We need a heavy-lift electric multicopter with a stabilised camera. Our customers are dealers who equip search, survey and supply teams. They sell it ready to fly and service it themselves, so every wearing part must be replaceable on a dealer's bench. Plan for 120 a year. This is a premium product: performance and reliability come before cost, but tooling has to suit the volume.

It carries 2.5 kg of cargo under the belly. The dealers' release hook fixes there with eight M2.5 screws on a 30 mm circle, round a 12 mm spigot, and loads up to 120 mm tall, hook included, must clear the ground. Without cargo it weighs at most 5.5 kg ready to fly and hovers for 24 minutes. Batteries are charged on the dealers' six-cell lithium-ion chargers, 21.6 V nominal, and are changed by hand in under a minute.

With the rotors turning it stays within 950 x 950 mm. For the car it packs down, without tools, to 550 x 550 x 420 mm. Motor wires must not lie outside in flight, where brush catches them.

The failure of any one motor or motor controller must not bring down the craft when it flies without cargo. It must survive landing at 1 m/s with full cargo.

The camera holds its horizon and looks anywhere from straight down to 30° up while the craft tilts by up to 20°.

Use is outdoors in dry weather, from -10 to 40 °C.

We have the usual means of a small aircraft builder: machining, sheet work, welding and an assembly bench in house. Outside we have suppliers for castings, mouldings, printed parts, composites, rubber, coatings, electronics and catalogue parts.

The designer's answer:

**Eight rotors inside 950 mm**

With cargo the craft takes off at about 7.2 kg, or 71 N; without it, 46 N. Surviving a dead motor rules out four single rotors, however efficient large ones would be. Eight on one circle fit the 950 mm limit at 278 mm diameter, if their discs touch. That gives 0.49 m² of disc, but eight arms to fold. Four coaxial pairs of 381 mm give nearly as much, 0.46 m², on four arms, and they span only 793 x 832 mm. The price is that each lower rotor works in the wake of the upper one.

The ideal hover power is 46^1.5 / √(2 x 1.2 x 0.456) = 300 W. Allowing for wake, blades, motors and controllers, I budget 560 W. Eighteen 21700 cells, six in series and three abreast, hold 21.6 V x 13.5 Ah = 292 Wh. Twenty-four minutes take 224 Wh of that. Twelve cells would give only 120 A, and full thrust asks for 150 A.

Hover with cargo takes about 1,080 W, so 135 W a motor at an estimated 4,700 rpm, or at most 0.27 N m. A 4008 outrunner gives 0.3 N m continuously and 0.45 at peak, and its own two ball bearings carry the 19 N of thrust. I expect about 150 N of static thrust in all.

One four-channel controller drives the upper motors and another the lower ones. Each level has two rotors of each sense, so either level alone is a working quadcopter.

**Folding without giving up stiffness**

Four straight arms from the cage's corners would be about 220 mm long against a 156 mm cage, so the two on each side would overlap when folded. I choose an H: one boom a side, ending in a junction that carries a fixed arm, a hinged arm and a landing leg. The booms fold 90°, one forward and one rearward, and each hinged arm then lies back along its boom. Removable booms would need a twelve-pole power connector at each root, so I keep the wires whole and let them bend.

Full thrust puts 75 N x 0.158 m = 12 N m on a boom's joint. Landing is worse. At 1 m/s each side takes 1.8 J. If leg, boom and feet spring by about 10.5 mm, the peak is 2 x 1.8 / 0.0105 = 340 N, which is 55 N m at the joint. A 20 x 18 mm carbon tube has a section modulus of 270 mm³ and, at the sleeve's mouth 132 mm from the leg, sees about 170 MPa.

The joint closes face to face. Lift and landing both push the boom up, so they press a broad flange on at the top and pull the joint open at the bottom. There a hook on the sleeve catches behind a sliding latch on a 14° wedge; it takes most of the pull, and the 4 mm hinge pin the rest. A thumb screw draws the latch up, pulls the faces shut and locks them. Backed off 4.5 turns and pressed, it frees the fold. A latch that stands proud underneath shows a joint that isn't home.

A printed clip holds each folded boom. The folded arm has no clip, so its coiled spring pin turns stiffly, with about 0.9 N m of friction against the 0.63 N m that the arm weighs on its side.

**Twelve wires round two corners**

Each boom carries twelve phase wires of 2 mm. They run down a covered channel in the side plate, through the hinge over a rounded saddle, and part at the junction into six for each arm. A fold draws up to 25 mm of wire. Behind each hinge the wires lie in an open helix round a shock cord. That stores at least 33 mm, and the cord pulls the slack back as the joint closes. Each arm's loom ends in a keyed plug on the deck and in two sockets at the arm's mouth, so a dealer can change a motor without soldering.

**Cage, pack and nose**

Floor, deck and two side plates form a box 86 mm high inside. A 55 N m landing moment becomes 55 / 0.086 = 640 N in floor and deck. The side plates therefore have an 8 mm pad behind the boom and, but for the screw bosses, a 2.5 mm web elsewhere.

The pack slides in from the rear, on runners, into a floating socket. A spring bolt drops into the floor: the thumb lifts it while two fingers hold the handle. A 40 mm fan draws air through the pack and blows it along the controllers.

The canopy is nylon, so the radio's antennas can stand inside it. Its screw holes are slots, because nylon grows more than aluminium. The compass stands on a mast, away from the heavy currents; at 370 mm its top stays within the packed height.

The gimbal hangs under the nose on four silicone dampers, with three direct-drive hollow-shaft motors. Its moving 90 g, if 5 mm out of balance, ask for 0.0044 N m; each motor gives 0.007 for good. Pitch runs from 125° down to 55° up and roll ±40°, which leaves room for the craft's own tilt.

**Making 120 a year**

Hinge blocks, arm sleeves, latches and junctions are milled from 7075; the boom sleeves from titanium 6Al-4V, since their hooks take the landing, and anodised so that they don't gall; pods, sockets and side plates from 6061. At 120 to 480 of a kind a year, casting tools would cost more than they save, and the bores would still be machined. Flat plates are laser-cut from 2 mm 6061. Canopy, battery case, clips and most cable holders are printed in PA12 powder, which gives hollow shapes and snap fingers without tools. Blades are moulded, as are the rubber feet. There are 1,920 blades a year in four forms, and only a mould repeats the aerofoil and weight closely enough, so I accept four moulds in glass-filled nylon. Motors, tubes, connectors, bearings and electronics are bought, but for the power board, which is made to our own layout.

**Building and servicing it**

Each boom's hinge is built on its block, then the cage and the deck with its boards. Each wing is built on the bench with its loom in the open, and the tubes slide on over it. Each pod is split at the arm's axis: motors screw into the halves, are plugged in, and the halves close round the tube. Gimbal, canopy, propellers and battery come last. The weak point in service is the boom tube: to change it, the crimp contacts must come out of their plugs on the deck.

**Check against the brief**

- Cargo of 2.5 kg: thrust is about 2.1 times take-off weight by estimate; to be tested. The hook's pattern is in the floor.
- Ground clearance of 120 mm: met, 144 mm under the floor's screw heads, and about 133 while the legs and their feet spring in a 1 m/s landing.
- Mass: met, 4.7 kg.
- Hover for 24 minutes: 77 % of the pack at 560 W; to be tested.
- Battery: missed for charging. The pack has the right 21.6 V, but the chargers need an adapter lead for its keyed plug. Three things have to be worked out with the dealers: which plug their chargers have, whether these charge a pack that brings out no cell taps, and how the lead closes the pack's interlock. The change is one paddle and one pull; its time is to be tested.
- Working span: met, 793 x 832 mm.
- Packed size: met, 480 mm across the skids, about 460 mm long and 370 mm high, without tools.
- Motor wires: met in flight. The braid shows only at a folded hinge.
- One failure: missed for a motor controller that fails short. Its feed has no fuse, so the pack's short-circuit cut-off would stop all eight rotors. The power board needs a fuse in each controller's feed that clears before the pack cuts off. After any other failure, four rotors give roughly 75 N against 46 N without cargo; to be tested. With cargo, 71 N leaves almost no control, so the pilot must land at once. The flight controller is therefore set to put level before height, and to land by itself when either motor controller's current drops out; to be tested on a tether with dummy cargo. A part-empty pack may not give four rotors even 71 N, so the manual must also forbid flying cargo over people.
- Landing at 1 m/s: to be tested. I estimate 455 MPa in the fillet of the boom sleeve's hook. 7075 yields at 503, which would be a factor of 1.1 where 1.5 is usual, and the thinnest margin of strength that I found. The boom sleeves are therefore of titanium, which yields at about 830: 830 / 455 = 1.8, for less than 30 g in all.
- Camera range: met ahead, by travel: with 20° of tilt it needs 110° of the 125° down and 50° of the 55° up. How steadily it holds the horizon is to be tested. Missed to the rear, where the cage stands in the way and yaw stops at ±150°, so the craft has to turn. In a level view, the rotor discs enter beyond about 20° to either side. Will the buyer accept that the craft turns for these views?
- Dry outdoor use, -10 to 40 °C: to be tested. The vents are open, so it must stay out of rain.
- Repair on a dealer's bench: met for blades, motors, feet, legs and battery. A worn skid is changed together with its glued tee, and the gimbal's bonded pitch bearing with its yoke and the camera's lid. For the looms and their shock cords, which wear at each fold, the wing's tubes must come off, and for the hinges' O-rings the pressed pins must be driven out; both to be tested on a dealer's bench.
- Cost: not costed. Milled joints and four blade moulds are where the money goes.

The battery plug bears 160 A against a peak of 150 A, so the controllers' limit of 74 A each must stay set. That counts on the four contacts of each pole sharing the current evenly; how warm they get at 40 °C has to be measured before release.

The chargers' adapter lead and the controllers' fuses aren't in the model that follows yet. These, the tether test of the emergency landing, the measurement of the battery plug's warmth and the buyer's answer on the camera hold up the release.

design.py (build123d, millimetres) builds the pieces and their assembly, and ends with product, the parts list, where each made piece names the folder of its shop programs. Its other words: bodies: what moves as one, the first standing still; joins: how the copies of a body hold; joints: a tree, each at 0 in the pose drawn; stops: copies that meet at the end of a range; springs: their two ends; cables: drawn only; order: each copy with the way it comes from, and how far; show: about six seconds of the product at work; limbs: a latch, tab or flap that bends as part of its piece; carries: the load of its use; yearly: how many are made in a year; spec: the ratings, loads, sizes and flows of such a product; drives: what moves each axis; tools: tool points with their payload; balances: it walks, flies, swims or balances. Part 1 of 4:

FILE: design.py
"""Heavy-lift coaxial multicopter: an H frame with eight motors, folding booms and arms, and a three-axis camera gimbal."""
import cmath
import math
from collections import defaultdict, namedtuple
from functools import cache

from build123d import *


# ---- layout: x points to the tail, y to the right; the right half is the left half turned about z
ARM_Z = 192  # plane of booms and arms above the ground; the cage's heights count from it
ROTOR_X, ROTOR_Y = 206, 225.5
LEG_Y, SKID_Z, SKID_END = 228, 10.5, 159.5
TUBE_D, TUBE_BORE, LEG_D, LEG_BORE, TUBE_PLAY = 20, 18, 12, 10, 0.05
PITCH = {2: 0.4, 2.5: 0.45, 3: 0.5, 4: 0.7}  # metric coarse threads
CLEAR = {2: 2.4, 2.2: 2.5, 2.5: 2.9, 2.9: 3.2, 3: 3.4}
PILOT = {2.2: 1.7, 2.9: 2.3}  # for tapping screws in nylon
LEAD_IN, SPACER_D, SQUEEZE = 0.4, 6, 0.1

# ---- tube clamps: a slit socket with two ears
SOCKET_R, EAR_HALF, EAR_OUT, EAR_LONG, EAR_HOLE, EAR_R, RIB_OUT = 11.5, 4, 17.5, 13, 14.5, 3, 12
EAR_SCREWS, EAR_CORNER, SOCKET_FLAT, LOCK_FROM_END, LOCK_HOLE = (3.5, 9.5), 2.4, 8, 14, (3, 2, 2)
LOCK_SCREW, LOCK_DOG = (3, 4), (2, 1)  # ISO 4028: its shoulder seats on the tube, and its dog ends flush with the tube's bore
SLIT, SAW_R, SAW_OUT, SAW_IN = 1, 12.5, 21, 9.5  # the saw's centre: beside the axis, and in from the mouth
SMALL_R, SMALL_EAR_HOLE, SMALL_EAR_R, SMALL_SAW_OUT = 7.5, 10.5, 3, 17.5

# ---- fold hinge: x along the tube from the joint face, y toward the latch
BLOCK_HALF, BLOCK_OUT, ROOT_LONG = 11.5, 17, 20
PIVOT, PIN_D, PIN_LONG, KNUCKLE_R, LUG_IN, KNUCKLE_HALF = (-5, -18), 4, 22, 5, 6.5, 6.4
HINGE_RING, HINGE_RING_SEAT, FORK_LEAD_IN = (4.5, 1.5), 1.15, 0.8  # a greased O-ring in each face of the knuckle is squeezed by 17 % and damps the fold
PIN_KNURL = (4.08, 4)  # mean diameter and length of the knurl that bites into the upper lug
COILED_PIN = (4.04, 2, 1.1)  # ISO 8748, as fitted: outside, bore and chamfer. Fast in an arm's knuckle, it turns stiffly in the greased lugs and keeps the arm folded with about 0.9 N m
FOLD, FLANGE, SLEEVE_END = 90, 5, 28.5
# The sleeve's barb hooks behind the lower bar of the latch, on a wedge. A thumb screw on top of the block draws the latch up, which pulls the joint
# shut with about 350 N and locks it: the latch then lies flush underneath. Backed off to its clip, the screw is the button that frees the fold
LATCH_AT, LATCH_SIZE, LATCH_R, LATCH_PLAY, LATCH_TRAVEL = (-6, 7), (6, 12), 2, 0.15, 3.15
WEDGE_ANGLE, WEDGE_FOOT, LATCH_SPARE = 14, -10.5, 1.25  # the spare travel takes up 0.3 mm of tolerance and wear
LATCH_SHOULDER, LATCH_BOSS, LATCH_WINDOW, KEEPER_Z, KEEPER_SLOT = 10.1, (6.8, 14.5), (8.4, -6.3, 8.15), -1.1, (2.05, 2.5)
TONGUE_Y, TONGUE_Z, TONGUE_LONG, TONGUE_TIP, TONGUE_FILLET, TONGUE_EDGE = (3.3, 10.5), (-3.5, 3.4), 15.3, (5.5, 1.5), 2, 1.6
BARB_Z, BARB_LAND, BARB_ANGLE, ROOM_WIDE, ROOM_Z, ROOM_DEEP = -9, 1, 40, 9, (-9.25, 5.6), 16  # the barb, and the tongue's room in the block
THUMB_D, THUMB_HEAD, THUMB_RELIEF, THUMB_DOG, THUMB_EDGE, E_CLIP = 4, (13, 3), 1.5, (3, 0.5, 0.7), 0.4, (1.9, 4.5, 0.5)  # the dog: across, before and past its DIN 6799 clip
CUP_D, CUP_H, CUP_BORE, CUP_FLOOR, CUP_HOLE = 12, 4.5, 9.2, 0.8, 7
FOLD_SPRING_D, FOLD_SPRING_WIRE, FOLD_SPRING_FREE, FOLD_SPRING_COILS = 8.6, 0.6, 10, 2  # it keeps the latch caught with 3.5 N when the screw is backed off
ROOT_SCREWS, ROOT_GRIP, ROOT_HEAD = [(-8.3, -8.3), (14, -8), (14, 8), (5, 8.3)], 5, 6.2
ROOT_DOWELS, ROOT_DOWEL, DOWEL_SEAT = [(-1, -8.6), (14, 0)], (3, 8), 4  # they clock the block on its side plate

# ---- motor looms
WAY_D, WAY_Y, WAY_RISE, WAY_MOUTH, BUSH, GROMMET_GRIP = 10, -4.8, 6, 1, (8, 5), 0.3  # the passage through a block, rounded at its mouths
BEND_R, LOOM_Y, SLEEVE_WAY, LINER_BORE, LINER_FLARE, LINER_GRIP, LINER_LEAD_IN = 5, -3.2, 12.5, 10.2, 25, 0.1, (0.15, 0.5)  # at a fold the loom bends over a saddle and slides in a flared liner
NOTCH_DEEP, NOTCH_HALF, NOTCH_Y, SADDLE_X, SADDLE_Y, SADDLE_BORE, SADDLE_HEEL, SADDLE_PLAY = 5.5, 6, -7.5, -4.3, -12.6, 9.6, 2.5, 0.15
BRAID_D, BRAID_X, COLLAR, CORD_D, CORD_EYE = {"boom": 9, "arm": 7.4}, (-ROOT_LONG, 38), (8, 0.5), 1.5, 2.2  # a PET braid sheathes the loom through each hinge
# Behind the braid the wires are laid in an open helix round a stretched shock cord. A shrunk collar seizes the cord to braid and wires, and its far end is
# knotted in an eye. The helix gives 33 mm or more, of which a fold draws 25 at most, and the cord pulls the loom back with 3 to 6 N as the joint closes
LAY_END, LAY_TURNS, LAY_R, LAY_RAMP = {"boom": 133, "arm": 131}, {"boom": 2, "arm": 2.25}, 7.7, 0.28
ANCHOR_LIP, ANCHOR_BODY, ANCHOR_SPIGOT, ANCHOR_BORE, ANCHOR_TIE, ANCHOR_EYE = 1, 3, 1.5, 9.6, 6.5, (11.5, 6.5)  # from the floor of the boom's seat in the junction
BOOM_GAP = 0.5  # the boom ends short of the anchor's printed lip, so that its lock screw alone places it in the junction
TIE_LOOP, TIE_STRAP, TIE_HEAD, TIE_BAR = 8.2, (2.5, 1), (3.6, 5, 4.7), (5, 2)  # a tie draws the twelve wires onto a bar, at the junction and on the deck
WELL_D, WELL_PLUG = 15, (18, 1.2, 4)  # through this well in the junction's top each loom is led round the corner; its plug's head, and how deep it sits
MOTOR_PLUG, MOTOR_SOCKET_LONG, MOTOR_POLES, HOLDER_MOUTH, HOLDER_BACK = (9, 13.2, 5.3), 11, 3.5, 2, 2  # MR30: long, wide and high
HOLDER_KEY, HOLDER_FINGER, HOLDER_EYE = (2.2, 3, 1.05), (12, 1.2, 0.7), (2.3, 4.6, 2.4)  # each finger's key springs into a notch in the arm's end
LEAD_LOOP, LEAD_SLOT = ((-8, 7), 8), (10, 7)  # a motor's 65 mm leads loop between the pod's floors: centre and radius; the slot that they rise through
LOOM_PLUG, LOOM_SOCKET_H, LOOM_POLES, LOOM_PLUG_AT = (16, 11, 9), 11, 5, (9, -41, 65)  # six poles for each arm; both plugs stand between the deck's middle screws
LOOM_TIE_Z, STAND_T, STAND_LEDGE, STAND_FOOT, STAND_SCREWS = 49.5, 2.5, 2, ((-34, -27), 8), (12, 30.5)

# ---- junction, leg and skid
JUNCTION_X, FIXED_END, BOOM_END, BOOM_WAY_D = (-12, 28.5), 35, 34, 12
SIDE_SEAT, SIDE_PIN = (14, 11, 2.5), (2, 3)  # place along x, diameter and depth
LEG_FLANGE, LEG_FLANGE_T, LEG_SCREWS, LEG_SOCKET_H, LEG_SAW_IN = 20, 3, 7, 17, 3.5
LEG_LUG, LEG_LUG_H, LEG_LUG_HOLES = ((-7, 2), (11.5, 16)), 6, (2, 3, 5)  # a lug toward the hinge, with two empty holes: diameter, depth and spacing
TEE_R, TEE_LONG, TEE_TOP, TEE_FLOOR, TEE_SAW_IN, TEE_PORT = 8, 40, 24, 7.5, 10, (2, 2.5)  # the skid's glue is injected through the port: its diameter and height
FOOT_D, FOOT_RIBS, FOOT_RIB, FOOT_GROOVE, FOOT_ROOT, FOOT_WALL, FOOT_GRIP = 21, 4, 2.4, 1.6, 16.5, 2.5, 0.6

# ---- pod and motor: x toward the arm, z from the split face
POD_R, POD_BORE, POD_H, POD_FLOOR, POD_END, POD_STOP, POD_WAY, POD_WAY_END = 24.5, 46.4, 16, (2.5, 4.5), 47.5, 25.5, 17, 18
POD_LUG, POD_LUG_R, POD_GAP_X, POD_ROOM, POD_AIR, POD_FLAT = (17.5, 21.5), 3.5, 27.5, 44, (13.5, 8), 16
MOTOR_D, MOTOR_H, MOTOR_BASE, MOTOR_FOOT, MOTOR_PCD = 44.4, 22.5, 36, 4, 25  # 4008 outrunner: four M3 on a 25 mm circle
STATOR_D, STATOR_H, MOTOR_TUBE, SHAFT_D, SEAT_D, PROP_SCREWS = 39, 8, 14, 4, 18, 12  # propeller seat: two M3, 12 mm apart

# ---- propeller
HUB_T, HUB_GAP, HUB_PIVOT, HUB_END_R, HUB_BOSS, HUB_ANGLE = 4, 4, 23.5, 6, 1.5, 46.7
HUB_NARROW, HUB_WIDE, HUB_NOTCH, SPINE, SPINE_HEAD, SPINE_SCOOP, BLADE_PIN = 6.5, 9.5, 6.2, 3, (2.5, 8), 0.7, 5
BLADE_ROOT_T, WASHER_T, BLADE_FOLD, STOW_TURN = 3, 0.5, 90, 5
BLADE_PLAY, BLADE_RING, BLADE_RING_SEAT = 0.2, (BLADE_PIN, 1.5), (8.7, 1)  # the screw clamps pin and bridge; an O-ring presses the washers on the blade with about 35 N
# from the pivot, narrow side, wide side, pitch angle, thickness, land at the leading and at the trailing edge
BLADE = [(7.5, -6, 6, 0, 3, 3, 3), (13, -7.5, 8.5, 6, 3, 1.8, 1.8), (21, -12, 17, 14, 3, 0.3, 0.8), (29, -11.5, 22, 17, 3, 0.3, 0.8),
         (75, -7.7, 18.4, 15, 2.3, 0.25, 0.8), (120, -3.9, 14.9, 12.5, 1.8, 0.2, 0.8), (167, 0, 11, 10.5, 1.3, 0.2, 0.8)]  # the trailing edge is as thin as the mould fills
# a flat-bottomed aerofoil like the Clark Y: share of the chord from the round nose, and share of the way from the edge's land to crest or bottom
FOIL_NOSE, FOIL_CREST, FOIL_BACK = 0.3, [(0.025, 0.36), (0.1, 0.73), (0.3, 1)], [(0.5, 0.9), (0.75, 0.54)]
FOIL_BELLY, FOIL_FLAT = [(0.025, 0.58), (0.1, 0.9)], 0.25
# the upper blades keep the lower ones' outline but have the opposite pitch, so that a pair turns in opposite senses with equal torque
BLADE_PITCH = {"lower": 1, "upper": -0.92}

# ---- cage
SHEET, CAGE_Y, CAGE_FRONT, FLOOR_Z, DECK_Z = 2, 47.5, -80, -44, 42  # top of the floor, underside of the deck
WEB, PAD, BOSS, BOSS_H, SCREW_Y = 2.5, 8, 9, 7, 41.5
CHANNEL_FLOOR, COVER_Z, COVER_SIZE = 1.5, (-6, 34), (18, 0.5)  # the motor wires lie sunk in the pad, under a cover
FLOOR_SCREWS, FRONT_SCREWS, DECK_SCREWS = (-48.5, -38, 38, 48.5), (35.5, 28, -24.5, -32.5), (-60, -21, 21, 60)
FLOOR_OUTLINE = [(CAGE_FRONT, CAGE_Y), (76.5, CAGE_Y), (76.5, 42.5), (68.5, 35), (68.5, 23), (86, 14)]
FLOOR_PAIRS = [[(-65.5, 32), (-48, 32), (-65.5, 14.5)], [(13, 29.5), (56, 29.5), (59.5, 20.5), (32.5, 20.5), (32.5, 10)]]
FLOOR_CHEVRONS = [[(-61.5, 0), (-34, 29.5), (-10.5, 29.5), (-36, 0)], [(41, 0), (58.5, 12), (58.5, 5), (51, 0)]]
FLOOR_SLOTS, FLOOR_SLOT = (-62, -25.5, 0, 25.5, 62), (11, 2.5)
FLOOR_HOLES = [(-55, 36), (-24, 36), (-39, -36), (-20, -36)]
CARGO_HOLE, CARGO_PCD, CATCH_X, CATCH_SLOT = 12.5, 30, 80.6, (4.6, 22)
SIDE_OUTLINE = [(CAGE_FRONT, FLOOR_Z), (76, FLOOR_Z), (76, -30), (62, -14), (62, 27), (73, 38), (73, DECK_Z), (CAGE_FRONT, DECK_Z)]
SIDE_PAIRS = [[(18.5, 0), (18.5, 26.5), (26, 32.5), (52.5, 32.5)], [(33, 5), (54, 24), (54, -13.5)],
              [(19, -9), (27.5, -3), (56, -29), (24.5, -29)]]
SIDE_SMALL = [[(-70, 30.5), (-61, 36), (-61, 26)], [(-70, -28.5), (-61, -23), (-61, -33)], [(-67, -18), (-63, -18), (-63, 21), (-67, 21)]]
SIDE_DROPS, SIDE_DROP = (6.5, 28.5), (8.5, 5.5)
FRONT_ARCH = [(0, -15), (27, -21), (27, -32.5), (36, FLOOR_Z)]
FRONT_WINDOW = [(31, 23), (16, 14.5)]
FRONT_SLOT = [(37.5, 13), (20, 8.5), (20, 6), (33, 6.5), (35.3, 3.5), (35.5, -15.5), (37.5, -15.5)]
FRONT_NOTCH, FRONT_PORT = [(32, DECK_Z), (22, 33.5)], (23, 8, 1.5)
FRONT_PLAY, RAILS, FRONT_BOSSES, FLOOR_BOSS, PAD_HALF = 0.2, (13, 66), (24, -20.5, -36.5), (34, 53), 18.5
WINDOW_R, FLOOR_HOLE_D, DROP_ANGLE = 1.55, 4.5, 55
DECK_WINDOW, AIR_X, AIR_Y = [(-98, 21), (-85, 21), (-85, 39)], (53, 64), 23  # the pack's air rises into the fan's hood through the second
CABLE_WINDOW, CABLE_Y, GROMMET_WALL, GROMMET_LIP = (20, 10, 3), 40.5, 0.6, 1
NOSE_HOLE_X, NOSE_GROMMET = -89.5, (12, 8, 2)  # the gimbal's leads come up behind the radio: hole, bore and flange

# ---- boom clip: x along the side plate from its pivot, y out from the side plate's face
CLIP_X, CLIP_OUT, CLIP_REACH, CLIP_WIDE, CLIP_WALL, CLIP_MOUTH = (-74.5, 58.5), 10, 23, 7, 3.4, 17.4
CLIP_HUB, CLIP_LUG, CLIP_BASE_T, CLIP_SCREWS, CLIP_TAIL, CLIP_REST = 9.5, 2.5, 3, 7, 5.5, (12, 7)
CLIP_THROAT, CLIP_FLARE, CLIP_HOLES = [(6.5, 4.4), (18, 7.7)], [(6, CLIP_MOUTH / 2), (14, 14.5)], [(21, 1.5), (26.5, 2)]
CLIP_JAW_WIDE = 8  # the boom spreads each tapered jaw by 1.3 mm, and leaves them at about 24 N, which holds the folded side's weight
CLIP_JAW, CLIP_SPREAD = (8.5, 7.6), 3.9  # the root of a jaw, and how far it bends

# ---- canopy and antenna
CANOPY_PLAN = [(-148, 18.5), (-134, 33), (-96, 33), (-82, 49.6), (74, 49.6)]
CANOPY_WALL, CANOPY_CORNER, SKIRT_Z, SHOULDER_Z, ROOF_Z, ROOF_LEAN = 2, 2.5, 35.5, 94.5, 127.5, 8
ROOF_X, TAIL_Z, TAIL_PAD, CANOPY_SLOT = (-113, 52), 80, (5, 60, 78), 3.2
CANOPY_SCREWS, CANOPY_SCREW_Z, NOTCH_X, NOTCH = (-74, -44.5, -17, 44.5), 39.5, -28.5, (10, 52, 4)
VENT_AT, VENT_SLOT, VENT_SLOTS, VENT_WIDE, NOSE_SLOT = (-67.5, 65), [(3.2, 6), (3.4, 11.5), (2, 16.5)], 8, 1.6, (-144, -115, 74.5, 3)
MAST_X, MAST_D, MAST_BORE, MAST_Z, ANTENNA_Z, ANTENNA_D, ANTENNA_H, ANTENNA_LAMP = 103, 10, 8, 76, 165.5, 59, 12, (10, 11, 8)
BRACKET_Z, BRACKET_SCREWS, BRACKET_T, BRACKET_WIDE, BRACKET_HIGH, MAST_GRIP = 69, (10, 5), 9, 14, 10, (14, 10)
BRACKET_FOOT, TAIL_LOOP = (28, 17, 3.5), (50, 40)  # the antenna's lead lies in a loop, so that the canopy lifts 150 mm with it plugged in
TAIL_HOLE_Y, TAIL_HOLE_Z, TAIL_HOLE_D = 34, 52, 9  # this hole and the mast's bore pass the lead's JST GH plug, 7.5 across its corners
SEAT_T, SEAT_SIDE, SEAT_SCREWS = 2.5, 30, 10

# ---- battery: 18 cells of the 21700 size, drawn at their largest and glued between two insulating boards, with air ways between their stacks
CELL_D, CELL_LONG, CELL_PITCH, CELL_GRID, CELL_BOARD, GUARD_X, GUARD_Y, GUARD_H = 21.6, 70.2, (22.2, 21.8), (6, 3), 1, (-15, 46), 24, 7
CASE_X, CASE_Y, CASE_Z, CASE_WALL, CASE_CHAMFER = (-73.5, 70), 38, (-41, 39.5), 1.5, (7, 17.5)
CASE_VENTS, CASE_VENT_R = [(42, 0), (20.5, 23.5), (20.5, -23.5)], 4.5
MIDDLE_VENTS, ROOF_VENTS, ROOF_VENT = [(0, -12), (0, 12)], 8, 4.5  # the air comes in under the cells, and leaves by the roof's tail alone
RUNNER_X, RUNNER_RAMP, RUNNER_Y, RUNNER_PLAY, LEDGE_Y, CELL_STOP, LID_BOSS = -64, 15, (33.5, 36.5), 0.4, 27, (20, 22, 20), 9
PACK_PAD, PACK_PAD_Y, PACK_SQUEEZE, PRINT_PLAY = (11, 55, 3), 29.5, 1, 0.5
NOSE_TIP, NOSE_TAPER, NOSE_SHOULDER, OVERTRAVEL = -79.5, 1, 17, 0.8  # a tongue enters the front plate's port; its shoulders are the end stop
NOSE_PAD, NOSE_PAD_Z, NOSE_SQUEEZE = (30, 7, 4), 9, 1  # foam that presses the pack back against its bolt with about 20 N
DECK_PAD, DECK_PAD_SQUEEZE, DECK_PAD_RAMP = (3, 2), 0.6, 6  # a foam frame, so wide and thick, seals the pack to the deck's air window and presses its tail down with about 19 N
BAY_X, BAY_Y, BAY_Z, BAY_WALL, PLUG_Z, POLE_Y = -42, 29, 28, 3, 33.9, 5.5
PLUG_NOSE, PLUG_FLANGE, PLUG_SCREWS, PLUG_KEY, PLUG_LEAD_IN = (10, 32, 7), (4, 49), 21, 1.5, 0.8  # long, wide and high; the bevels that key it
CONTACTS, CONTACT_PITCH, CONTACT, PILOT_SHORT = 11, 2.8, (8, 1, 4), 3  # blades: four for each pole at 40 A, two for data, and in the middle a short interlock that mates last and parts first
SOCKET_GAP, SOCKET_LONG, SOCKET_WALL, SOCKET_EAR = 1, 16, 1.5, (5, 2, 6.4)  # each ear's reach, thickness and hole
FLOAT_POST, FLOAT_LIP = (4, 8.5, 1), (9, 2)  # the socket floats by 0.6 mm on two silicone grommets, so that it carries none of the pack's weight
LID_T, LID_BACK, COLUMN_Y, COLUMN_TOP, BROW_X, BROW_Z = 2.5, 85.5, 14, 3, 84, 28
HANDLE_ROOM, HANDLE_Z, HANDLE_T, HANDLE_CORNER = (23, 46), (17, 28), 3.5, 7  # room for two fingers
LID_SCREWS, LID_GRIP = {2.9: [(-32, 33), (32, 33)], 2.2: [(-33, -41.5), (33, -41.5)]}, {2.9: LID_T, 2.2: 2}
SPRING_D, SPRING_WIRE, SPRING_FITTED, SPRING_FREE, SPRING_COILS, SPRING_SEAT, SPRING_HOLE = 4, 0.4, 9, 13, 7, 1.5, 4.4  # the bolt's spring
BOLT_X, BOLT_Y, BOLT_Z, BOLT_TRAVEL, BOLT_PLAY, BATTERY_TRAVEL = (74.7, CATCH_X + CATCH_SLOT[0] / 2), 10, (-40, -7), 3, 0.2, 160
BOLT_BEVEL, BOLT_BITE, BOLT_RISE, BOLT_TIP = 25, 1.8, 0.8, 0.5  # its nose's angle, from below to above the floor's top, and the flat at its tip
BUTTON_Z, BUTTON, BUTTON_BEZEL, BUTTON_NUT, BUTTON_LOOP = 31, (7, 0.75, 12), (9, 1.2), (9, 2), (10, 33)  # the pack's power button: M7 x 0.75; its leads lie in a loop
KNOB_Z, KNOB_STEM, KNOB_PADDLE, KNOB_GRIP = -16, (12, 6), (9, 22, 9), 6  # the thumb lifts it while the fingers are in the handle

# ---- gimbal: from the point where the yaw and roll axes cross
GIMBAL_AT, PITCH_X, DAMPERS, DAMPER_H, DAMPER_HOLE = (-118, 0, -20), -7, (24, 12.5), 6.5, 5
GM_D, GM_H, GM_BORE, GM_PCD, GM_GRIP = 20, 8, 4.5, 13, 2  # 1604 hollow-shaft gimbal motor: three M2 on a 13 mm circle at each end
GM_RATED, GM_PEAK = 0.007, 0.014  # N m, direct drive: at 0.25 A (1.5 W), and at its whole 0.5 A (6 W)
YAW_Z, ROLL_X, YOKE_Y, YOKE_T, CAP_D, COVER = 37, 29.5, 21.5, 5.5, 23, (20, 0.8)  # the stators' faces
BASE_SIDE, BASE_CHAMFER, BASE_WALL, BASE_SCREWS, BASE_PANEL, BASE_POST, COLLAR_D, COLLAR_H = 38, 4.5, 1.5, 13.5, (20, 10, 0.4), (2, 5), 28, 4
BASE_HOLE, BASE_LEDGE, PLATE_WINDOW, PLATE_RIM = 8.4, (8, 12), 16, 4.5
LINK_WIDE, LINK_T, LINK_BEND, YAW_KNEE, YAW_CUP_D, YAW_HEAD_T, YAW_BEVEL = 14, 4, 6, 20, 25, 3.6, 2.5
YOKE_INSIDE, YOKE_OUTSIDE = [(17.5, 13.5), (8, YOKE_Y)], [(9.5, YOKE_Y + YOKE_T), (21.5, 16)]
YAW_WEB, YAW_SLOT = 1, 5  # what the arm's cable channel leaves under it, and the slot at each hollow shaft
YOKE_CHANNEL = [(22.5, 2), (22.5, -3), (20.5, -5), (20.5, -15.3), (9, -24.2), (-9, -24.2), (-9, 0), (16.5, 2)]
CHANNELS, BEARING, BOND = (4.2, 3.2), (3, 7, 3), 0.1  # a 683 bearing: bore, outside and width; it and its pin are bonded in line with the motor
PITCH_PIN = 10  # ISO 2338, pressed flush into the bearing; it bottoms in the camera's lid, which sets the bearing's depth in the yoke
CAMERA_X, CAMERA_Y, CAMERA_Z, CAMERA_WALL, CAMERA_CORNER, LENS_D, LENS_T = (-17.5, 11.5), 13.5, 13, 2, 2.5, 18, 1  # from the pitch axis
BEZEL, LENS_HOLE, CAMERA_CHAMFER = (20.5, 0.4), (14, 5), 1.5
LENS_SEAT = (LENS_D + 0.4, BEZEL[1] + LENS_T)
CAMERA_BOARD_X, CAMERA_BOARD, BARREL_D, BARREL_X, CAMERA_SCREWS, CAMERA_SLEEVE = 4.5, (9.5, 10.5), 12, -13.5, [(-13.3, 9.3), (-13.3, -9.3)], 5
CAMERA_BOSS, CAMERA_ROOM_R, CAMERA_POSTS, HEAT_PAD, HEAT_PAD_SQUEEZE = (-10.5, 6.5), (3.05, 1.4), 7, (9, 14, 1), 0.2  # the pad leads the processor's 3.6 W into the shell
STOP_PEG, STOP_BEYOND, YAW_STOP, PITCH_STOP = 10, 5, (1.7, 2), (8, 1.4)  # pegs in grooves keep the wires from winding up; degrees, then radial size and depth
YAW_RANGE, ROLL_RANGE, PITCH_RANGE = [-150, 150], [-40, 40], [-55, 125]  # the camera points from 30 up to 90 down; the rest is for the airframe's tilt
GIMBAL_BOARD = (8, 3.5)  # the controller's height above the yaw motor, and its own

# ---- electrics under the canopy
STACK, STACK_FOOT, STACK_GAP, BOARD_T, ESC_SIZE = 30.5, 20, 10, 1.6, (46, 46)  # speed controllers on the usual 30.5 mm square
POWER_X, POWER_SIZE, POWER_T, POWER_CORNER, POWER_SCREWS, POWER_FOOT = -55, (56, 56), 2, 3, (24, 24), 6
POWER_PADS = {"battery": (-20.5, POLE_Y), "lower": (18.5, POLE_Y), "upper": (9.5, POLE_Y)}  # x, and y to each side: plus at +y
LEAD_HOLES = (3.75, 4.4)  # for 4 and 6 square millimetres
POWER_PLUGS, PLUG_H = {"controller": (14.5, 23.5), "fan": (14.5, -23.5), "gimbal": (-14.5, 23.5), "radio": (-14.5, -23.5)}, 6
FAN_S, FAN_T, FAN_P, FAN_BORE, FAN_HUB = 40, 15, 32, 37.6, 20
HOOD_FRONT, HOOD_WALL, HOOD_CORNER, HOOD_BOSS, HOOD_FOOT = 2, 1.5, 3, (6.5, 7), 30.5  # the fan's bracket is a hood: the fan draws through the pack alone
FAN_X, FAN_Z = AIR_X[0] - HOOD_FRONT - FAN_T, 71  # it blows about 5.5 m3/h forward along the speed controllers' fins and the radio, and out of the swirl vents and the nose
SWITCH_Y, SWITCH_BODY = -47, (9, 8)
SOCKET_X, SOCKET_SCREWS = -52, 22.5
RADIO_X, RADIO_SIZE, RADIO_SCREWS, CONTROLLER_SIZE, SOCKET_PITCH, FOAM = -117, (42, 44, 18), (14, 18), (54, 39, 16), 9, (50, 22, 6)
RADIO_SOCKETS, RADIO_SOCKET_Z, SMALL_SOCKET = {"supply": -14, "data": 6.5, "video": 15}, 10, (1, 7.5, 4.5)  # on its rear face, in reach with the canopy off
VIDEO_LOOP = 28  # the video lead stands so high in a loop, and is plugged in once the gimbal hangs
AERIAL_AT, AERIAL, AERIAL_NUT, SMA = (15, 16), (6, 52), (8, 7), (6.35, 0.706, 4.5)  # two dipoles stand on the radio in the nylon nose, clear of the deck; SMA: 1/4-36
MAIN_D, FEED_D, WIRE_D, LEAD_D, DATA_D, THIN_D = 5.2, 4.4, 2, 2.2, 1.6, 1  # 10, 12 and 18 AWG wire, signal leads, data pairs, 26 AWG wire
THIN_PITCH = 1.2  # of thin wires that lie side by side
MOTOR_BUNDLE, CAMERA_BUNDLE = 1.1, 1.4  # three 34 AWG phases with three 36 AWG encoder cores; sixteen 42 AWG micro-coaxial cores

DECK_TOP = DECK_Z + SHEET
INNER_Y = CAGE_Y - WEB
ROOT_FACE = CAGE_Y + ROOT_LONG
SEAT_Z = POD_FLOOR[1] + MOTOR_H
THUMB_Z = BLOCK_HALF + CUP_H  # the thumb screw's head, locked
THUMB_CLIP = LATCH_WINDOW[2] - LATCH_TRAVEL - E_CLIP[2] - THUMB_Z  # the underside of its clip, from there
FOOT_LONG = FOOT_RIBS * FOOT_RIB + (FOOT_RIBS - 1) * FOOT_GROOVE
PLATE_Z = DECK_Z - GIMBAL_AT[2] - DAMPER_H - SHEET  # underside of the gimbal plate
X, Y, Z = Vector(1, 0, 0), Vector(0, 1, 0), Vector(0, 0, 1)
ON_FLOOR = (Align.CENTER, Align.CENTER, Align.MIN)

# ================================================================ features that many pieces share
Bore = namedtuple("Bore", "at along d depth thread reamed", defaults=(0, False))  # thread: its length, at the major diameter


def drill(bores):
    """Cuts holes into the part that is being built. Past its thread, a tapped hole has the core size; a reamed one has a lead-in."""
    for b in bores:
        with Locations(Plane(b.at, z_dir=b.along)):
            Cylinder(b.d / 2, b.thread or b.depth, align=ON_FLOOR, mode=Mode.SUBTRACT)
            if 0 < b.thread < b.depth:
                Cylinder((b.d - PITCH[b.d]) / 2, b.depth, align=ON_FLOOR, mode=Mode.SUBTRACT)
            if b.reamed:
                Cone(b.d / 2 + LEAD_IN, b.d / 2, LEAD_IN, align=ON_FLOOR, mode=Mode.SUBTRACT)


def round_mouth(mouth, along, d):
    """Rounds the mouth of a wire way that runs along x."""
    with BuildSketch(Plane.XZ, mode=Mode.PRIVATE) as edge:
        Rectangle(d / 2 + WAY_MOUTH, WAY_MOUTH, align=Align.MIN)
        with Locations((d / 2 + WAY_MOUTH, WAY_MOUTH)):
            Circle(WAY_MOUTH, mode=Mode.SUBTRACT)
    revolve(Plane(mouth, -Y, along).location * edge.sketch, Axis(mouth, along), mode=Mode.SUBTRACT)


def tube_seat(mouth, along, d, depth):
    """A flat-bottomed bore with a lead-in."""
    with Locations(Plane(mouth, z_dir=along)):
        Cylinder(d / 2, depth, align=ON_FLOOR, mode=Mode.SUBTRACT)
        Cone(d / 2 + LEAD_IN, d / 2, LEAD_IN, align=ON_FLOOR, mode=Mode.SUBTRACT)


def block(xs, ys, zs, mode=Mode.ADD):
    with Locations(tuple(sum(v) / 2 for v in (xs, ys, zs))):
        Box(*(abs(v[1] - v[0]) for v in (xs, ys, zs)), mode=mode)


def outline(points, radius=0):
    """A polygon with rounded corners."""
    turn = sum(a[0] * b[1] - a[1] * b[0] for a, b in zip(points, [*points[1:], points[0]]))
    with BuildSketch(mode=Mode.PRIVATE) as shape:
        Polygon(*(points if turn > 0 else points[::-1]), align=None)
        if radius:
            fillet(shape.vertices(), radius)
    return shape.sketch


def between(xs, ys):
    return outline([(xs[0], ys[0]), (xs[1], ys[0]), (xs[1], ys[1]), (xs[0], ys[1])])


def hollow_corners(builder):
    """The inside corners of a sketch, where a cutter leaves its radius."""
    return [v for v in builder.vertices() if sum(builder.face().is_inside(Vector(v) + Vector(p)) for p in circle_of(0.1, 24, 5)) > 13]


def flip_x(points):
    return [(-a, b) for a, b in points]


def flip_y(points):
    return [(a, -b) for a, b in points]


def whole(half):
    """An outline that is symmetric about the first axis, from its one half."""
    return half + flip_y([p for p in half if p[1]])[::-1]


def corners(a, b):
    return [(i * a, j * b) for i in (-1, 1) for j in (-1, 1)]


def circle_of(d, count, start=0):
    return [(d / 2 * math.cos(a), d / 2 * math.sin(a)) for a in (math.radians(start + 360 * k / count) for k in range(count))]


def ring(outside, inside, length):
    with BuildPart() as part:
        with BuildSketch():
            Circle(outside / 2)
            Circle(inside / 2, mode=Mode.SUBTRACT)
        extrude(amount=length)
    return part.part


def flat_on(radius, wide):
    """A flat that stands on a circle toward x, and runs back into it along two tangents."""
    turn = 2 * math.atan(wide / 2 / radius)
    return outline(whole([(0, 0), (radius * math.cos(turn), radius * math.sin(turn)), (radius, wide / 2)]))


def clamp_section(radius, out, sides=(1,), flat=0):
    """Across a tube clamp: the round socket, its flats above and below, and its ears."""
    with BuildSketch(mode=Mode.PRIVATE) as section:
        Circle(radius)
        if flat:
            add([Rot(0, 0, turn) * flat_on(radius, flat) for turn in (-90, 90)])
        with Locations(*[(s * out / 2, 0) for s in sides]):
            Rectangle(out, 2 * EAR_HALF)
        fillet(hollow_corners(section), EAR_R)
    return section.sketch


def ear_plan(length, wall):
    """A 20 mm clamp from above, its mouth at x = 0: the ears stand at the mouth, and a low rib runs on behind them, into a wall if there is one."""
    root = [(-length, EAR_OUT + 1), (-length - 1, EAR_OUT + 1)] if wall else []
    with BuildSketch(mode=Mode.PRIVATE) as plan:
        add(outline(whole([(0, EAR_OUT), (-EAR_LONG, EAR_OUT), (-EAR_LONG, RIB_OUT), (-length, RIB_OUT), *root])))
        fillet(hollow_corners(plan), EAR_R)
        fillet([v for v in plan.vertices() if abs(abs(v.Y) - EAR_OUT) < 0.01], EAR_CORNER)
    return plan.sketch


@cache
def tube_clamp(length, sides=(1,), wall=False):
    """The outside of a 20 mm clamp along x, its mouth at x = 0 and its ears toward y."""
    with BuildPart() as clamp:
        extrude(Plane.YZ * clamp_section(SOCKET_R, EAR_OUT, sides, SOCKET_FLAT), amount=-length)
        extrude(ear_plan(length, wall), amount=SOCKET_R + 1, both=True, mode=Mode.INTERSECT)
    return clamp.part


def saw_cut(out, inward):
    """What the slitting saw takes, in the plane of the slit."""
    with BuildSketch(mode=Mode.PRIVATE) as cut:
        SlotCenterPoint((0, out), (inward, out), 2 * SAW_R)
    return cut.sketch


def clamp_holes(mouth, side=1):
    """Pinch screws from above, and the dog-point screw below that locks the tube. mouth: the clamp's place."""
    at = lambda *p: (mouth * Pos(*p)).position
    holes = [Bore(at(-LOCK_FROM_END, 0, -SOCKET_R), Z, *LOCK_HOLE)]
    for s in EAR_SCREWS:
        holes += [Bore(at(-s, side * EAR_HOLE, EAR_HALF), -Z, CLEAR[2.5], EAR_HALF), Bore(at(-s, side * EAR_HOLE, 0), -Z, 2.5, EAR_HALF, EAR_HALF)]
    return holes


def finish_clamp(mouth, depth, side=1):
    tube_seat(mouth.position, -Plane(mouth).x_dir, TUBE_D, depth)
    extrude(mouth * saw_cut(side * SAW_OUT, SAW_IN), amount=SLIT / 2, both=True, mode=Mode.SUBTRACT)


@cache
def leg_clamp(length, rib, saw_in):
    """A slit 12 mm clamp along z, its mouth at z = 0 and its ear toward x."""
    tip, hole_z = SMALL_EAR_HOLE + SMALL_EAR_R, -SMALL_EAR_R
    with BuildPart() as clamp:
        extrude(clamp_section(SMALL_R, tip), amount=-length)
        with BuildSketch(Plane.XZ) as side:
            add(outline([(-SMALL_R - 1, 0), (SMALL_EAR_HOLE, 0), (SMALL_EAR_HOLE, hole_z), (rib, hole_z), (rib, -length), (-SMALL_R - 1, -length)]))
            with Locations((SMALL_EAR_HOLE, hole_z)):
                Circle(SMALL_EAR_R)
            fillet(hollow_corners(side), EAR_R)
        extrude(amount=SMALL_R + 1, both=True, mode=Mode.INTERSECT)
        with BuildSketch(Plane.XZ):
            SlotCenterPoint((SMALL_SAW_OUT, 0), (SMALL_SAW_OUT, saw_in), 2 * SAW_R)
        extrude(amount=SLIT / 2, both=True, mode=Mode.SUBTRACT)
        drill(leg_clamp_holes(Pos()))
    return clamp.part


def leg_clamp_holes(mouth):
    at, along = lambda y: (mouth * Pos(SMALL_EAR_HOLE, y, -SMALL_EAR_R)).position, -Plane(mouth).y_dir
    return [Bore(at(EAR_HALF), along, CLEAR[2.5], EAR_HALF), Bore(at(0), along, 2.5, EAR_HALF, EAR_HALF)]


def hinge_holes(face, hand):
    """Holes of a hinge block whose joint face lies at x = face; hand is 1 if the latch lies toward +y."""
    return [Bore((face + PIVOT[0], hand * PIVOT[1], BLOCK_HALF), -Z, PIN_D, 2 * BLOCK_HALF, reamed=True),
            Bore((face + LATCH_AT[0], hand * BLOCK_OUT, KEEPER_Z), -hand * Y, 2, 4.5, 4.5)]


def saddle_notch(play=0):
    """Across the notch that the loom's saddle lies in, from the wire way outward."""
    with BuildSketch(mode=Mode.PRIVATE) as notch, Locations((NOTCH_Y - NOTCH_HALF, 0)):
        RectangleRounded(2 * (NOTCH_HALF - play), 2 * (NOTCH_HALF - play), LATCH_R)
    return notch.sketch


def hinge_block(face, hand):
    """Adds the two lugs to the block that is being built, and cuts the rooms of latch, tongue and saddle."""
    px, py = face + PIVOT[0], hand * PIVOT[1]
    with BuildSketch(mode=Mode.PRIVATE) as lug:
        with Locations((px, py)):
            Circle(KNUCKLE_R)
        root, foot = -hand * BLOCK_HALF, px - KNUCKLE_R
        add(outline([(face, py), (foot, py), (foot, root), (foot - EAR_R - 1, root), (foot - EAR_R - 1, root + hand), (face, root + hand)]))
        fillet(hollow_corners(lug), EAR_R)
    for z in (LUG_IN, -BLOCK_HALF):
        extrude(Pos(0, 0, z) * lug.sketch, amount=BLOCK_HALF - LUG_IN, dir=Z)
    mouth = outline(whole([(face - FORK_LEAD_IN, LUG_IN), (face, LUG_IN + FORK_LEAD_IN)]))  # it leads the knuckle's O-rings in
    extrude(Plane.XZ.offset(hand * BLOCK_HALF) * mouth, amount=BLOCK_OUT, dir=-hand * Y, mode=Mode.SUBTRACT)
    extrude(Pos(face + LATCH_AT[0], hand * LATCH_AT[1]) * rounded(*LATCH_SIZE, LATCH_R), amount=BLOCK_HALF, both=True, mode=Mode.SUBTRACT)
    extrude(Plane.YZ.offset(face) * Pos(hand * LATCH_AT[1], sum(ROOM_Z) / 2) * rounded(ROOM_WIDE, ROOM_Z[1] - ROOM_Z[0], LATCH_R), amount=-ROOM_DEEP, mode=Mode.SUBTRACT)
    extrude(Plane.YZ.offset(face) * Rot(0, 0, 90 - 90 * hand) * saddle_notch(), amount=-NOTCH_DEEP, mode=Mode.SUBTRACT)


def rounded(width, height, radius):
    with BuildSketch(mode=Mode.PRIVATE) as shape:
        RectangleRounded(width, height, radius)
    return shape.sketch


# ================================================================ booms, arms and legs
def root_dowel_holes():
    return [Bore((-ROOT_LONG, y, z), X, ROOT_DOWEL[0], DOWEL_SEAT, reamed=True) for y, z in ROOT_DOWELS]


def root_block_holes():
    return [*hinge_holes(0, 1), Bore((0, WAY_Y, 0), -X, WAY_D, ROOT_LONG), *[Bore((-ROOT_LONG, y, z), X, 3, 8.5, 7) for y, z in ROOT_SCREWS]]


def make_root_block():
    with BuildPart() as part:
        block((-ROOT_LONG, 0), (-BLOCK_HALF, BLOCK_OUT), (-BLOCK_HALF, BLOCK_HALF))
        hinge_block(0, 1)
        drill([*root_block_holes(), *root_dowel_holes(), *[b._replace(d=b.d - 0.2, depth=b.depth + 1, reamed=False) for b in root_dowel_holes()]])
        round_mouth((0, WAY_Y, 0), -X, WAY_D)
        round_mouth((-ROOT_LONG, WAY_Y, 0), X, WAY_D)
    return part.part


def wedge_x(z):
    """Where the wedge face lies at a height, with the latch home against the front of its pocket."""
    return LATCH_AT[0] - LATCH_SIZE[0] / 2 + LATCH_PLAY + (z - WEDGE_FOOT) * math.tan(math.radians(WEDGE_ANGLE))


def sleeve_holes(hand):
    (px, py), floor = (PIVOT[0], hand * PIVOT[1]), KNUCKLE_HALF - HINGE_RING_SEAT
    return [*clamp_holes(Pos(SLEEVE_END, 0, 0), hand), Bore((0, hand * LOOM_Y, 0), X, SLEEVE_WAY, FLANGE + 1),
            *[Bore((px, py, s * KNUCKLE_HALF), -s * Z, HINGE_RING[0] + 2 * HINGE_RING[1], HINGE_RING_SEAT) for s in (-1, 1)],
            Bore((px, py, floor), -Z, PIN_D + 0.03, 2 * floor, reamed=True)]


def tongue():
    """The hook on a sleeve's flange. Its barb points down, to the side that lift and landing pull apart."""
    (inner, outer), (low, high), (taper, narrower), top = TONGUE_Y, TONGUE_Z, TONGUE_TIP, TONGUE_Z[1] + TONGUE_FILLET
    land = wedge_x(BARB_Z) - BARB_LAND
    with BuildPart() as part:
        with BuildSketch(Plane.XZ) as side:
            add(outline([(1, BARB_Z), (1, top + 1), (0, top + 1), (0, high), (-TONGUE_LONG, high), (-TONGUE_LONG, BARB_Z + (TONGUE_LONG + land) * math.tan(math.radians(BARB_ANGLE))),
                         (land, BARB_Z), (wedge_x(BARB_Z), BARB_Z), (wedge_x(low), low), (0, low), (0, BARB_Z)]))
            fillet(hollow_corners(side), TONGUE_FILLET)
        extrude(amount=-outer)
        with BuildSketch(Plane.YZ.offset(1)), Locations(((inner + outer) / 2, (BARB_Z + top) / 2)):
            RectangleRounded(outer - inner, top - BARB_Z, TONGUE_EDGE)
        extrude(amount=-TONGUE_LONG - 1, mode=Mode.INTERSECT)
        tip = outline([(taper - TONGUE_LONG, outer), (-TONGUE_LONG, outer), (-TONGUE_LONG, outer - narrower)])  # so that it swings through the latch's window
        extrude(tip, amount=BLOCK_HALF, both=True, mode=Mode.SUBTRACT)
    return part.part


def make_boom_sleeve():
    (px, py), heel, thick = PIVOT, -PIVOT[1] - BLOCK_HALF, KNUCKLE_HALF
    hook = tongue()
    with BuildPart() as part:
        with BuildSketch(Plane.YZ) as flange:
            add(outline(whole([(-BLOCK_HALF - EAR_R - 1, thick), (-BLOCK_HALF, thick), (-BLOCK_HALF, BLOCK_HALF), (BLOCK_OUT, BLOCK_HALF)])))
            fillet(hollow_corners(flange), EAR_R)
        extrude(amount=FLANGE)
        add(Pos(SLEEVE_END, 0, 0) * tube_clamp(SLEEVE_END - FLANGE, wall=True))
        with BuildSketch() as knuckle:  # its heel meets the block when the tube is folded
            add(outline([(FLANGE, -BLOCK_HALF), (0, -BLOCK_HALF), (0, py + KNUCKLE_R), (px - 3, py + KNUCKLE_R), (px - heel, py - 1.5), (px - heel, py - KNUCKLE_R),
                         (px + 3, py - KNUCKLE_R), (FLANGE, py + 2)]))
            fillet([v for v in knuckle.vertices() if abs(v.X - px) == 3], 4)
            fillet([v for v in knuckle.vertices() if v.X < px - heel + 0.01 and v.Y < py - 4], 0.5)
        extrude(amount=thick, both=True)
        add(hook)
        finish_clamp(Pos(SLEEVE_END, 0, 0), SLEEVE_END - FLANGE)
        drill(sleeve_holes(1))
    return part.part


def make_arm_sleeve():
    sleeve = make_boom_sleeve()
    with BuildPart() as part:
        add(sleeve)
        mirror(about=Plane.XZ, mode=Mode.REPLACE)
    return part.part


FIXED_MOUTH, BOOM_MOUTH = Pos(-FIXED_END, 0, 0) * Rot(0, 0, 180), Pos(0, BOOM_END, 0) * Rot(0, 0, 90)


def junction_holes():
    front, face = JUNCTION_X
    return [*hinge_holes(face, -1), *clamp_holes(FIXED_MOUTH), *clamp_holes(BOOM_MOUTH),
            Bore((face, -WAY_Y, 0), -X, WAY_D, face - front + 1), Bore((0, BLOCK_HALF, 0), -Y, BOOM_WAY_D, BLOCK_HALF + 1),
            *[Bore((x, y + ROTOR_Y - LEG_Y, -BLOCK_HALF), Z, 2.5, 5.2, 4.3) for x, y in corners(LEG_SCREWS, LEG_SCREWS)]]


def junction_side_holes():
    """A round seat and three pin holes, all empty."""
    (x, d, depth), (pin, pin_depth), front = SIDE_SEAT, SIDE_PIN, JUNCTION_X[0]
    return [Bore((x, -BLOCK_OUT, 0), Y, d, depth), Bore((x - 7, -BLOCK_OUT, 3.5), Y, pin, pin_depth),
            *[Bore((front, 2.5 - BLOCK_OUT, z), X, pin, pin_depth) for z in (-9, 9)]]


def make_junction():
    front, face = JUNCTION_X
    with BuildPart() as part:
        block(JUNCTION_X, (-BLOCK_OUT, BLOCK_HALF), (-BLOCK_HALF, BLOCK_HALF))
        add(FIXED_MOUTH * tube_clamp(FIXED_END + front, wall=True))
        add(BOOM_MOUTH * tube_clamp(BOOM_END - BLOCK_HALF))
        hinge_block(face, -1)
        finish_clamp(FIXED_MOUTH, FIXED_END + front)
        finish_clamp(BOOM_MOUTH, BOOM_END - BLOCK_HALF)
        drill([*junction_side_holes(), *junction_holes()])
        tube_seat((0, 0, BLOCK_HALF), -Z, WELL_D, BLOCK_HALF)
        round_mouth((face, -WAY_Y, 0), -X, WAY_D)
    return part.part


def fold_latch_thread():
    deep = LATCH_BOSS[1] - LATCH_WINDOW[2]
    return Bore((0, 0, LATCH_BOSS[1]), -Z, THUMB_D, deep, deep)


def make_fold_latch():
    wide, long = (v - LATCH_PLAY for v in LATCH_SIZE)
    span, low, high = LATCH_WINDOW
    with BuildPart() as part:
        with BuildSketch(Plane.XY.offset(-BLOCK_HALF)):
            RectangleRounded(wide, long, LATCH_R)
        extrude(amount=BLOCK_HALF + LATCH_SHOULDER)
        with BuildSketch(Plane.XY.offset(LATCH_SHOULDER)):
            Circle(LATCH_BOSS[0] / 2)
            Rectangle(wide, long, mode=Mode.INTERSECT)
        extrude(amount=LATCH_BOSS[1] - LATCH_SHOULDER)
        with BuildSketch(Plane.YZ), Locations((0, (low + high) / 2)):
            RectangleRounded(span, high - low, 1)
        extrude(amount=wide, both=True, mode=Mode.SUBTRACT)
        wedge = outline([(-wide / 2, WEDGE_FOOT), (-wide / 2, 0), (wedge_x(0) - wedge_x(WEDGE_FOOT) - wide / 2, 0)])  # on the lower bar alone
        extrude(Plane.XZ * wedge, amount=span / 2, both=True, mode=Mode.SUBTRACT)
        with BuildSketch(Plane.XZ), Locations((0, KEEPER_Z + (LATCH_TRAVEL - LATCH_SPARE) / 2)):  # the keeper screw runs in either slot, so that one latch serves both hands
            SlotOverall(LATCH_SPARE + LATCH_TRAVEL + KEEPER_SLOT[0], KEEPER_SLOT[1], rotation=90)
        extrude(amount=long, both=True, mode=Mode.SUBTRACT)
        drill([fold_latch_thread()])
    return part.part

THUMB_THREAD, THUMB_TIP = THUMB_CLIP + E_CLIP[2] + THUMB_DOG[1], THUMB_CLIP - THUMB_DOG[2]  # where its thread and its dog end


def make_thumb_screw():  # its knurl is drawn plain
    (head, high), dog, groove = THUMB_HEAD, THUMB_DOG[0] / 2, THUMB_CLIP + E_CLIP[2] + 0.05
    with BuildPart() as part:
        with BuildSketch(Plane.XZ) as section:
            add(outline([(0, high), (head / 2, high), (head / 2, 0), (dog, 0), (dog, -THUMB_RELIEF), (THUMB_D / 2, -THUMB_RELIEF), (THUMB_D / 2, THUMB_THREAD + THUMB_D / 2 - dog),
                         (dog, THUMB_THREAD), (dog, groove), (E_CLIP[0] / 2, groove), (E_CLIP[0] / 2, THUMB_CLIP), (dog, THUMB_CLIP), (dog, THUMB_TIP), (0, THUMB_TIP)]))
            chamfer(section.vertices().group_by(Axis.X)[-1], THUMB_EDGE)
        revolve(axis=Axis.Z)
    return part.part


def make_spring_cup():
    with BuildPart() as part:
        Cylinder(CUP_D / 2, CUP_H, align=ON_FLOOR)
        drill([Bore((0, 0, CUP_FLOOR), Z, CUP_BORE, CUP_H), Bore((0, 0, 0), Z, CUP_HOLE, CUP_FLOOR)])
    return part.part


def make_fold_spring():
    return ring(FOLD_SPRING_D, FOLD_SPRING_D - 2 * FOLD_SPRING_WIRE, CUP_H - CUP_FLOOR)


def make_loom_saddle():
    """In the frame of a hinge block. Its groove is a part of a trumpet about the wire way."""
    back, front = SADDLE_PLAY - NOTCH_DEEP, -SADDLE_PLAY
    with BuildPart() as part:
        with BuildSketch():  # its back is bevelled, clear of the knuckle's heel
            add(outline([(back, NOTCH_Y), (back, -BLOCK_HALF), (back + SADDLE_HEEL, SADDLE_Y), (front, SADDLE_Y), (front, NOTCH_Y)]))
        extrude(amount=NOTCH_HALF, both=True)
        extrude(Plane.YZ * saddle_notch(SADDLE_PLAY), amount=-NOTCH_DEEP, mode=Mode.INTERSECT)
        with BuildSketch() as trumpet:
            add(between((-NOTCH_DEEP, 0), (WAY_Y, WAY_Y - SADDLE_BORE / 2 - BEND_R)))
            with Locations((SADDLE_X - BEND_R, WAY_Y - SADDLE_BORE / 2 - BEND_R)):
                SlotCenterToCenter(2 * BEND_R, 2 * BEND_R, mode=Mode.SUBTRACT)
        revolve(axis=Axis((0, WAY_Y, 0), X), mode=Mode.SUBTRACT)
    return part.part


LINER_MOUTH = BEND_R * (1 - math.cos(math.radians(LINER_FLARE))), BEND_R * math.sin(math.radians(LINER_FLARE))  # how far each flare opens, and its length


def make_sleeve_liner():
    (wider, deep), (less, long), bore, out = LINER_MOUTH, LINER_LEAD_IN, LINER_BORE / 2, (SLEEVE_WAY + LINER_GRIP) / 2
    with BuildPart() as part:
        with BuildSketch(Plane.XZ):
            with BuildLine():
                Polyline((bore + wider, 0), (out - less, 0), (out, long), (out, FLANGE - long), (out - less, FLANGE), (bore + wider, FLANGE))
                RadiusArc((bore + wider, FLANGE), (bore, FLANGE - deep), -BEND_R)
                Line((bore, FLANGE - deep), (bore, deep))
                RadiusArc((bore, deep), (bore + wider, 0), -BEND_R)
            make_face()
        revolve(axis=Axis.Z)
    return part.part


def make_boom_anchor():
    """Its lip is glued to the floor of the boom's seat in the junction. Its bar takes the loom's tie, and ends in the eye of the shock cord."""
    (wide, thick), (eye, eye_d), top = TIE_BAR, ANCHOR_EYE, -1.5 * WIRE_D
    with BuildPart() as part:
        for d, length in ((BOOM_WAY_D, ANCHOR_SPIGOT), (TUBE_D, -ANCHOR_LIP), (TUBE_BORE, -ANCHOR_LIP - ANCHOR_BODY)):
            with BuildSketch(Plane.YZ):
                Circle((d - PRINT_PLAY) / 2)
            extrude(amount=length)
        drill([Bore((ANCHOR_SPIGOT, 0, 0), -X, ANCHOR_BORE, eye)])
        fillet(part.edges().group_by(Axis.X)[-1].sort_by(SortBy.RADIUS)[0], 0.5)
        block((-ANCHOR_LIP, -ANCHOR_LIP - ANCHOR_BODY), (-wide / 2, wide / 2), (top, -ANCHOR_BORE / 2 - 1))
        with BuildSketch(Plane.XY.offset(top)):
            add(between((-ANCHOR_LIP, -eye), (-wide / 2, wide / 2)))
            with Locations((-eye, 0)):
                Circle(eye_d / 2)
                Circle(CORD_EYE / 2, mode=Mode.SUBTRACT)
        extrude(amount=-thick)
    return part.part


def make_cable_tie():
    """Drawn closed about z, with its head toward x."""
    (wide, thick), (high, long, across) = TIE_STRAP, TIE_HEAD
    with BuildPart() as part:
        with BuildSketch():
            RectangleRounded(TIE_LOOP + 2 * thick, TIE_LOOP + 2 * thick, 1.5 + thick)
            RectangleRounded(TIE_LOOP, TIE_LOOP, 1.5, mode=Mode.SUBTRACT)
        extrude(amount=wide / 2, both=True)
        with Locations(((TIE_LOOP + high) / 2, 0, 0)):
            Box(high, long, across)
    return part.part


def make_well_plug():
    head, thick, deep = WELL_PLUG
    with BuildPart() as part:
        Cylinder(head / 2, thick, align=ON_FLOOR)
        with Locations((0, 0, -deep)):
            Cylinder((WELL_D + GROMMET_GRIP) / 2, deep, align=ON_FLOOR)
        drill([Bore((0, 0, 0), -Z, WELL_D - 2 * thick, deep)])
    return part.part


def make_latch_spring():
    return ring(SPRING_D, SPRING_D - 2 * SPRING_WIRE, SPRING_FITTED)


LEAD_Y = LEAD_LOOP[0][1] + LEAD_LOOP[1]  # where the middle lead enters the motor
POD_SCREWS = [(x, side * y) for x, y in (POD_LUG, *[(POD_END - s, EAR_HOLE) for s in EAR_SCREWS]) for side in (-1, 1)]


def pod_holes(top):
    holes = [Bore((*p, EAR_HALF), -Z, CLEAR[2.5], EAR_HALF) if top else Bore((*p, EAR_HALF), -Z, 2.5, EAR_HALF, EAR_HALF) for p in POD_SCREWS]
    floor = [(p, CLEAR[3]) for p in circle_of(MOTOR_PCD, 4, 45)] + [(p, POD_AIR[1]) for p in circle_of(2 * POD_AIR[0], 4)[2:]] + [((0, 0), POD_AIR[1])]
    holes += [Bore((*p, POD_FLOOR[1]), -Z, d, POD_FLOOR[1] - POD_FLOOR[0]) for p, d in floor]
    return holes + ([] if top else [Bore((POD_END - LOCK_FROM_END, 0, SOCKET_R), -Z, *LOCK_HOLE)])


def pod_half(top):  # the pod is split at the arm's axis, so that the screws of both motors can be reached
    with BuildPart() as part:
        add(Pos(POD_END, 0, 0) * tube_clamp(POD_END - 20, (-1, 1)))
        split(bisect_by=Plane.XY)
        with BuildSketch():
            Circle(POD_R)
            add(flat_on(POD_R, POD_FLAT), rotation=180)
        extrude(amount=POD_H)
        with BuildSketch() as lugs:
            Circle(POD_R)
            with Locations(*[(POD_LUG[0], side * POD_LUG[1]) for side in (-1, 1)]):
                Circle(POD_LUG_R)
            with Locations((POD_R, 0)):
                Rectangle(10, 2 * RIB_OUT)
            fillet(hollow_corners(lugs), EAR_R)
        extrude(amount=EAR_HALF)
        block((POD_GAP_X, POD_END), (-EAR_OUT, EAR_OUT), (0, SLIT / 2), Mode.SUBTRACT)  # the ears stand apart, so that they pinch
        drill([Bore((0, 0, POD_FLOOR[1]), Z, POD_BORE, POD_H), Bore((0, 0, 0), Z, POD_ROOM, POD_FLOOR[0]), Bore((POD_END, 0, 0), -X, POD_WAY, POD_END - POD_WAY_END)])
        tube_seat((POD_END, 0, 0), -X, TUBE_D, POD_END - POD_STOP)
        with BuildSketch():  # the leads come in from the plug, and rise to the motor at its side
            SlotCenterPoint((POD_WAY_END, 0), (POD_AIR[0], 0), LEAD_SLOT[0])
            with Locations((-WIRE_D, LEAD_Y)):
                SlotOverall(*LEAD_SLOT)
        extrude(amount=POD_FLOOR[1], mode=Mode.SUBTRACT)
        drill(pod_holes(top))
    return part.part


def make_pod_top():
    return pod_half(True)


def make_pod_bottom():
    return pod_half(False)


LEG_MOUTH, TEE_MOUTH = Pos(0, 0, -LEG_SOCKET_H) * Rot(180, 0, 0), Pos(0, 0, TEE_TOP) * Rot(0, 0, -90)


def leg_socket_holes():
    return [Bore((x, y, -LEG_FLANGE_T), Z, CLEAR[2.5], LEG_FLANGE_T) for x, y in corners(LEG_SCREWS, LEG_SCREWS)]


def leg_lug_holes():
    (xs, ys), (d, depth, apart) = LEG_LUG, LEG_LUG_HOLES
    return [Bore((sum(xs) / 2 + s * apart / 2, ys[1], -LEG_LUG_H / 2), -Y, d, depth) for s in (-1, 1)]


def make_leg_socket():
    with BuildPart() as part:
        with BuildSketch() as flange:
            RectangleRounded(LEG_FLANGE, LEG_FLANGE, LEG_FLANGE / 2 - LEG_SCREWS)
            add(between(LEG_LUG[0], (0, LEG_LUG[1][1])))
            fillet(hollow_corners(flange), EAR_R)
        extrude(amount=-LEG_FLANGE_T)
        block(*LEG_LUG, (0, -LEG_LUG_H))
        add(LEG_MOUTH * leg_clamp(LEG_SOCKET_H - LEG_FLANGE_T, LEG_FLANGE / 2, LEG_SAW_IN))
        tube_seat(LEG_MOUTH.position, Z, LEG_D, LEG_SOCKET_H)
        drill([*leg_socket_holes(), *leg_lug_holes()])
    return part.part


def tee_port():
    return Bore((0, -TEE_R, TEE_PORT[1]), Y, TEE_PORT[0], TEE_R / 2)


def make_skid_tee():
    with BuildPart() as part:
        Cylinder(TEE_R, TEE_LONG, rotation=(0, 90, 0))
        add(TEE_MOUTH * leg_clamp(TEE_TOP, TEE_R, TEE_SAW_IN))
        tube_seat(TEE_MOUTH.position, -Z, LEG_D, TEE_TOP - TEE_FLOOR)
        tube_seat((-TEE_LONG / 2, 0, 0), X, LEG_D, TEE_LONG)
        drill([tee_port()])
    return part.part


def make_foot():
    with BuildPart() as part:
        with BuildSketch(Plane.XZ) as section:
            Rectangle(FOOT_ROOT / 2, FOOT_LONG, align=Align.MIN)
            with Locations(*[(0, k * (FOOT_RIB + FOOT_GROOVE)) for k in range(FOOT_RIBS)]):
                Rectangle(FOOT_D / 2, FOOT_RIB, align=Align.MIN)
            fillet(section.vertices().group_by(Axis.X)[-1], 0.7)
            with Locations((0, FOOT_WALL)):
                Rectangle((LEG_D - FOOT_GRIP) / 2, FOOT_LONG, align=Align.MIN, mode=Mode.SUBTRACT)
        revolve(axis=Axis.Z)
    return part.part


BOOM_SPAN = ROTOR_Y - BLOCK_HALF - ROOT_FACE - FLANGE  # between the floors of its two seats
BOOM_LONG = BOOM_SPAN - ANCHOR_LIP - BOOM_GAP
FIXED_ARM_LONG = ROTOR_X - POD_STOP + JUNCTION_X[0]
FOLDING_ARM_LONG = ROTOR_X - POD_STOP - JUNCTION_X[1] - FLANGE
LEG_LONG = ARM_Z - BLOCK_HALF - SKID_Z - TEE_FLOOR
SKID_LONG = 2 * (SKID_END - FOOT_WALL)


def make_tube(length, locks=(), d=TUBE_D, bore=TUBE_BORE, notched=False):
    """Roll-wrapped carbon tube along x, bought cut to length and drilled for its lock screws."""
    with BuildPart() as part:
        with BuildSketch(Plane.YZ):
            Circle((d - TUBE_PLAY) / 2)
            Circle(bore / 2, mode=Mode.SUBTRACT)
        extrude(amount=length)
        drill([Bore((x, 0, 0), -Z, LOCK_DOG[0] + 0.1, d) for x in locks])
        if notched:
            with BuildSketch(), Locations((length, 0)):
                SlotOverall(2 * HOLDER_KEY[0] + 2, HOLDER_KEY[1] + PRINT_PLAY)
            extrude(amount=d, both=True, mode=Mode.SUBTRACT)
    return part.part


HOLDER_FLOOR = HOLDER_MOUTH + MOTOR_SOCKET_LONG
PLUG_ROWS = {"upper": MOTOR_PLUG[2] / 2 + 0.1, "lower": -MOTOR_PLUG[2] / 2 - 0.1}
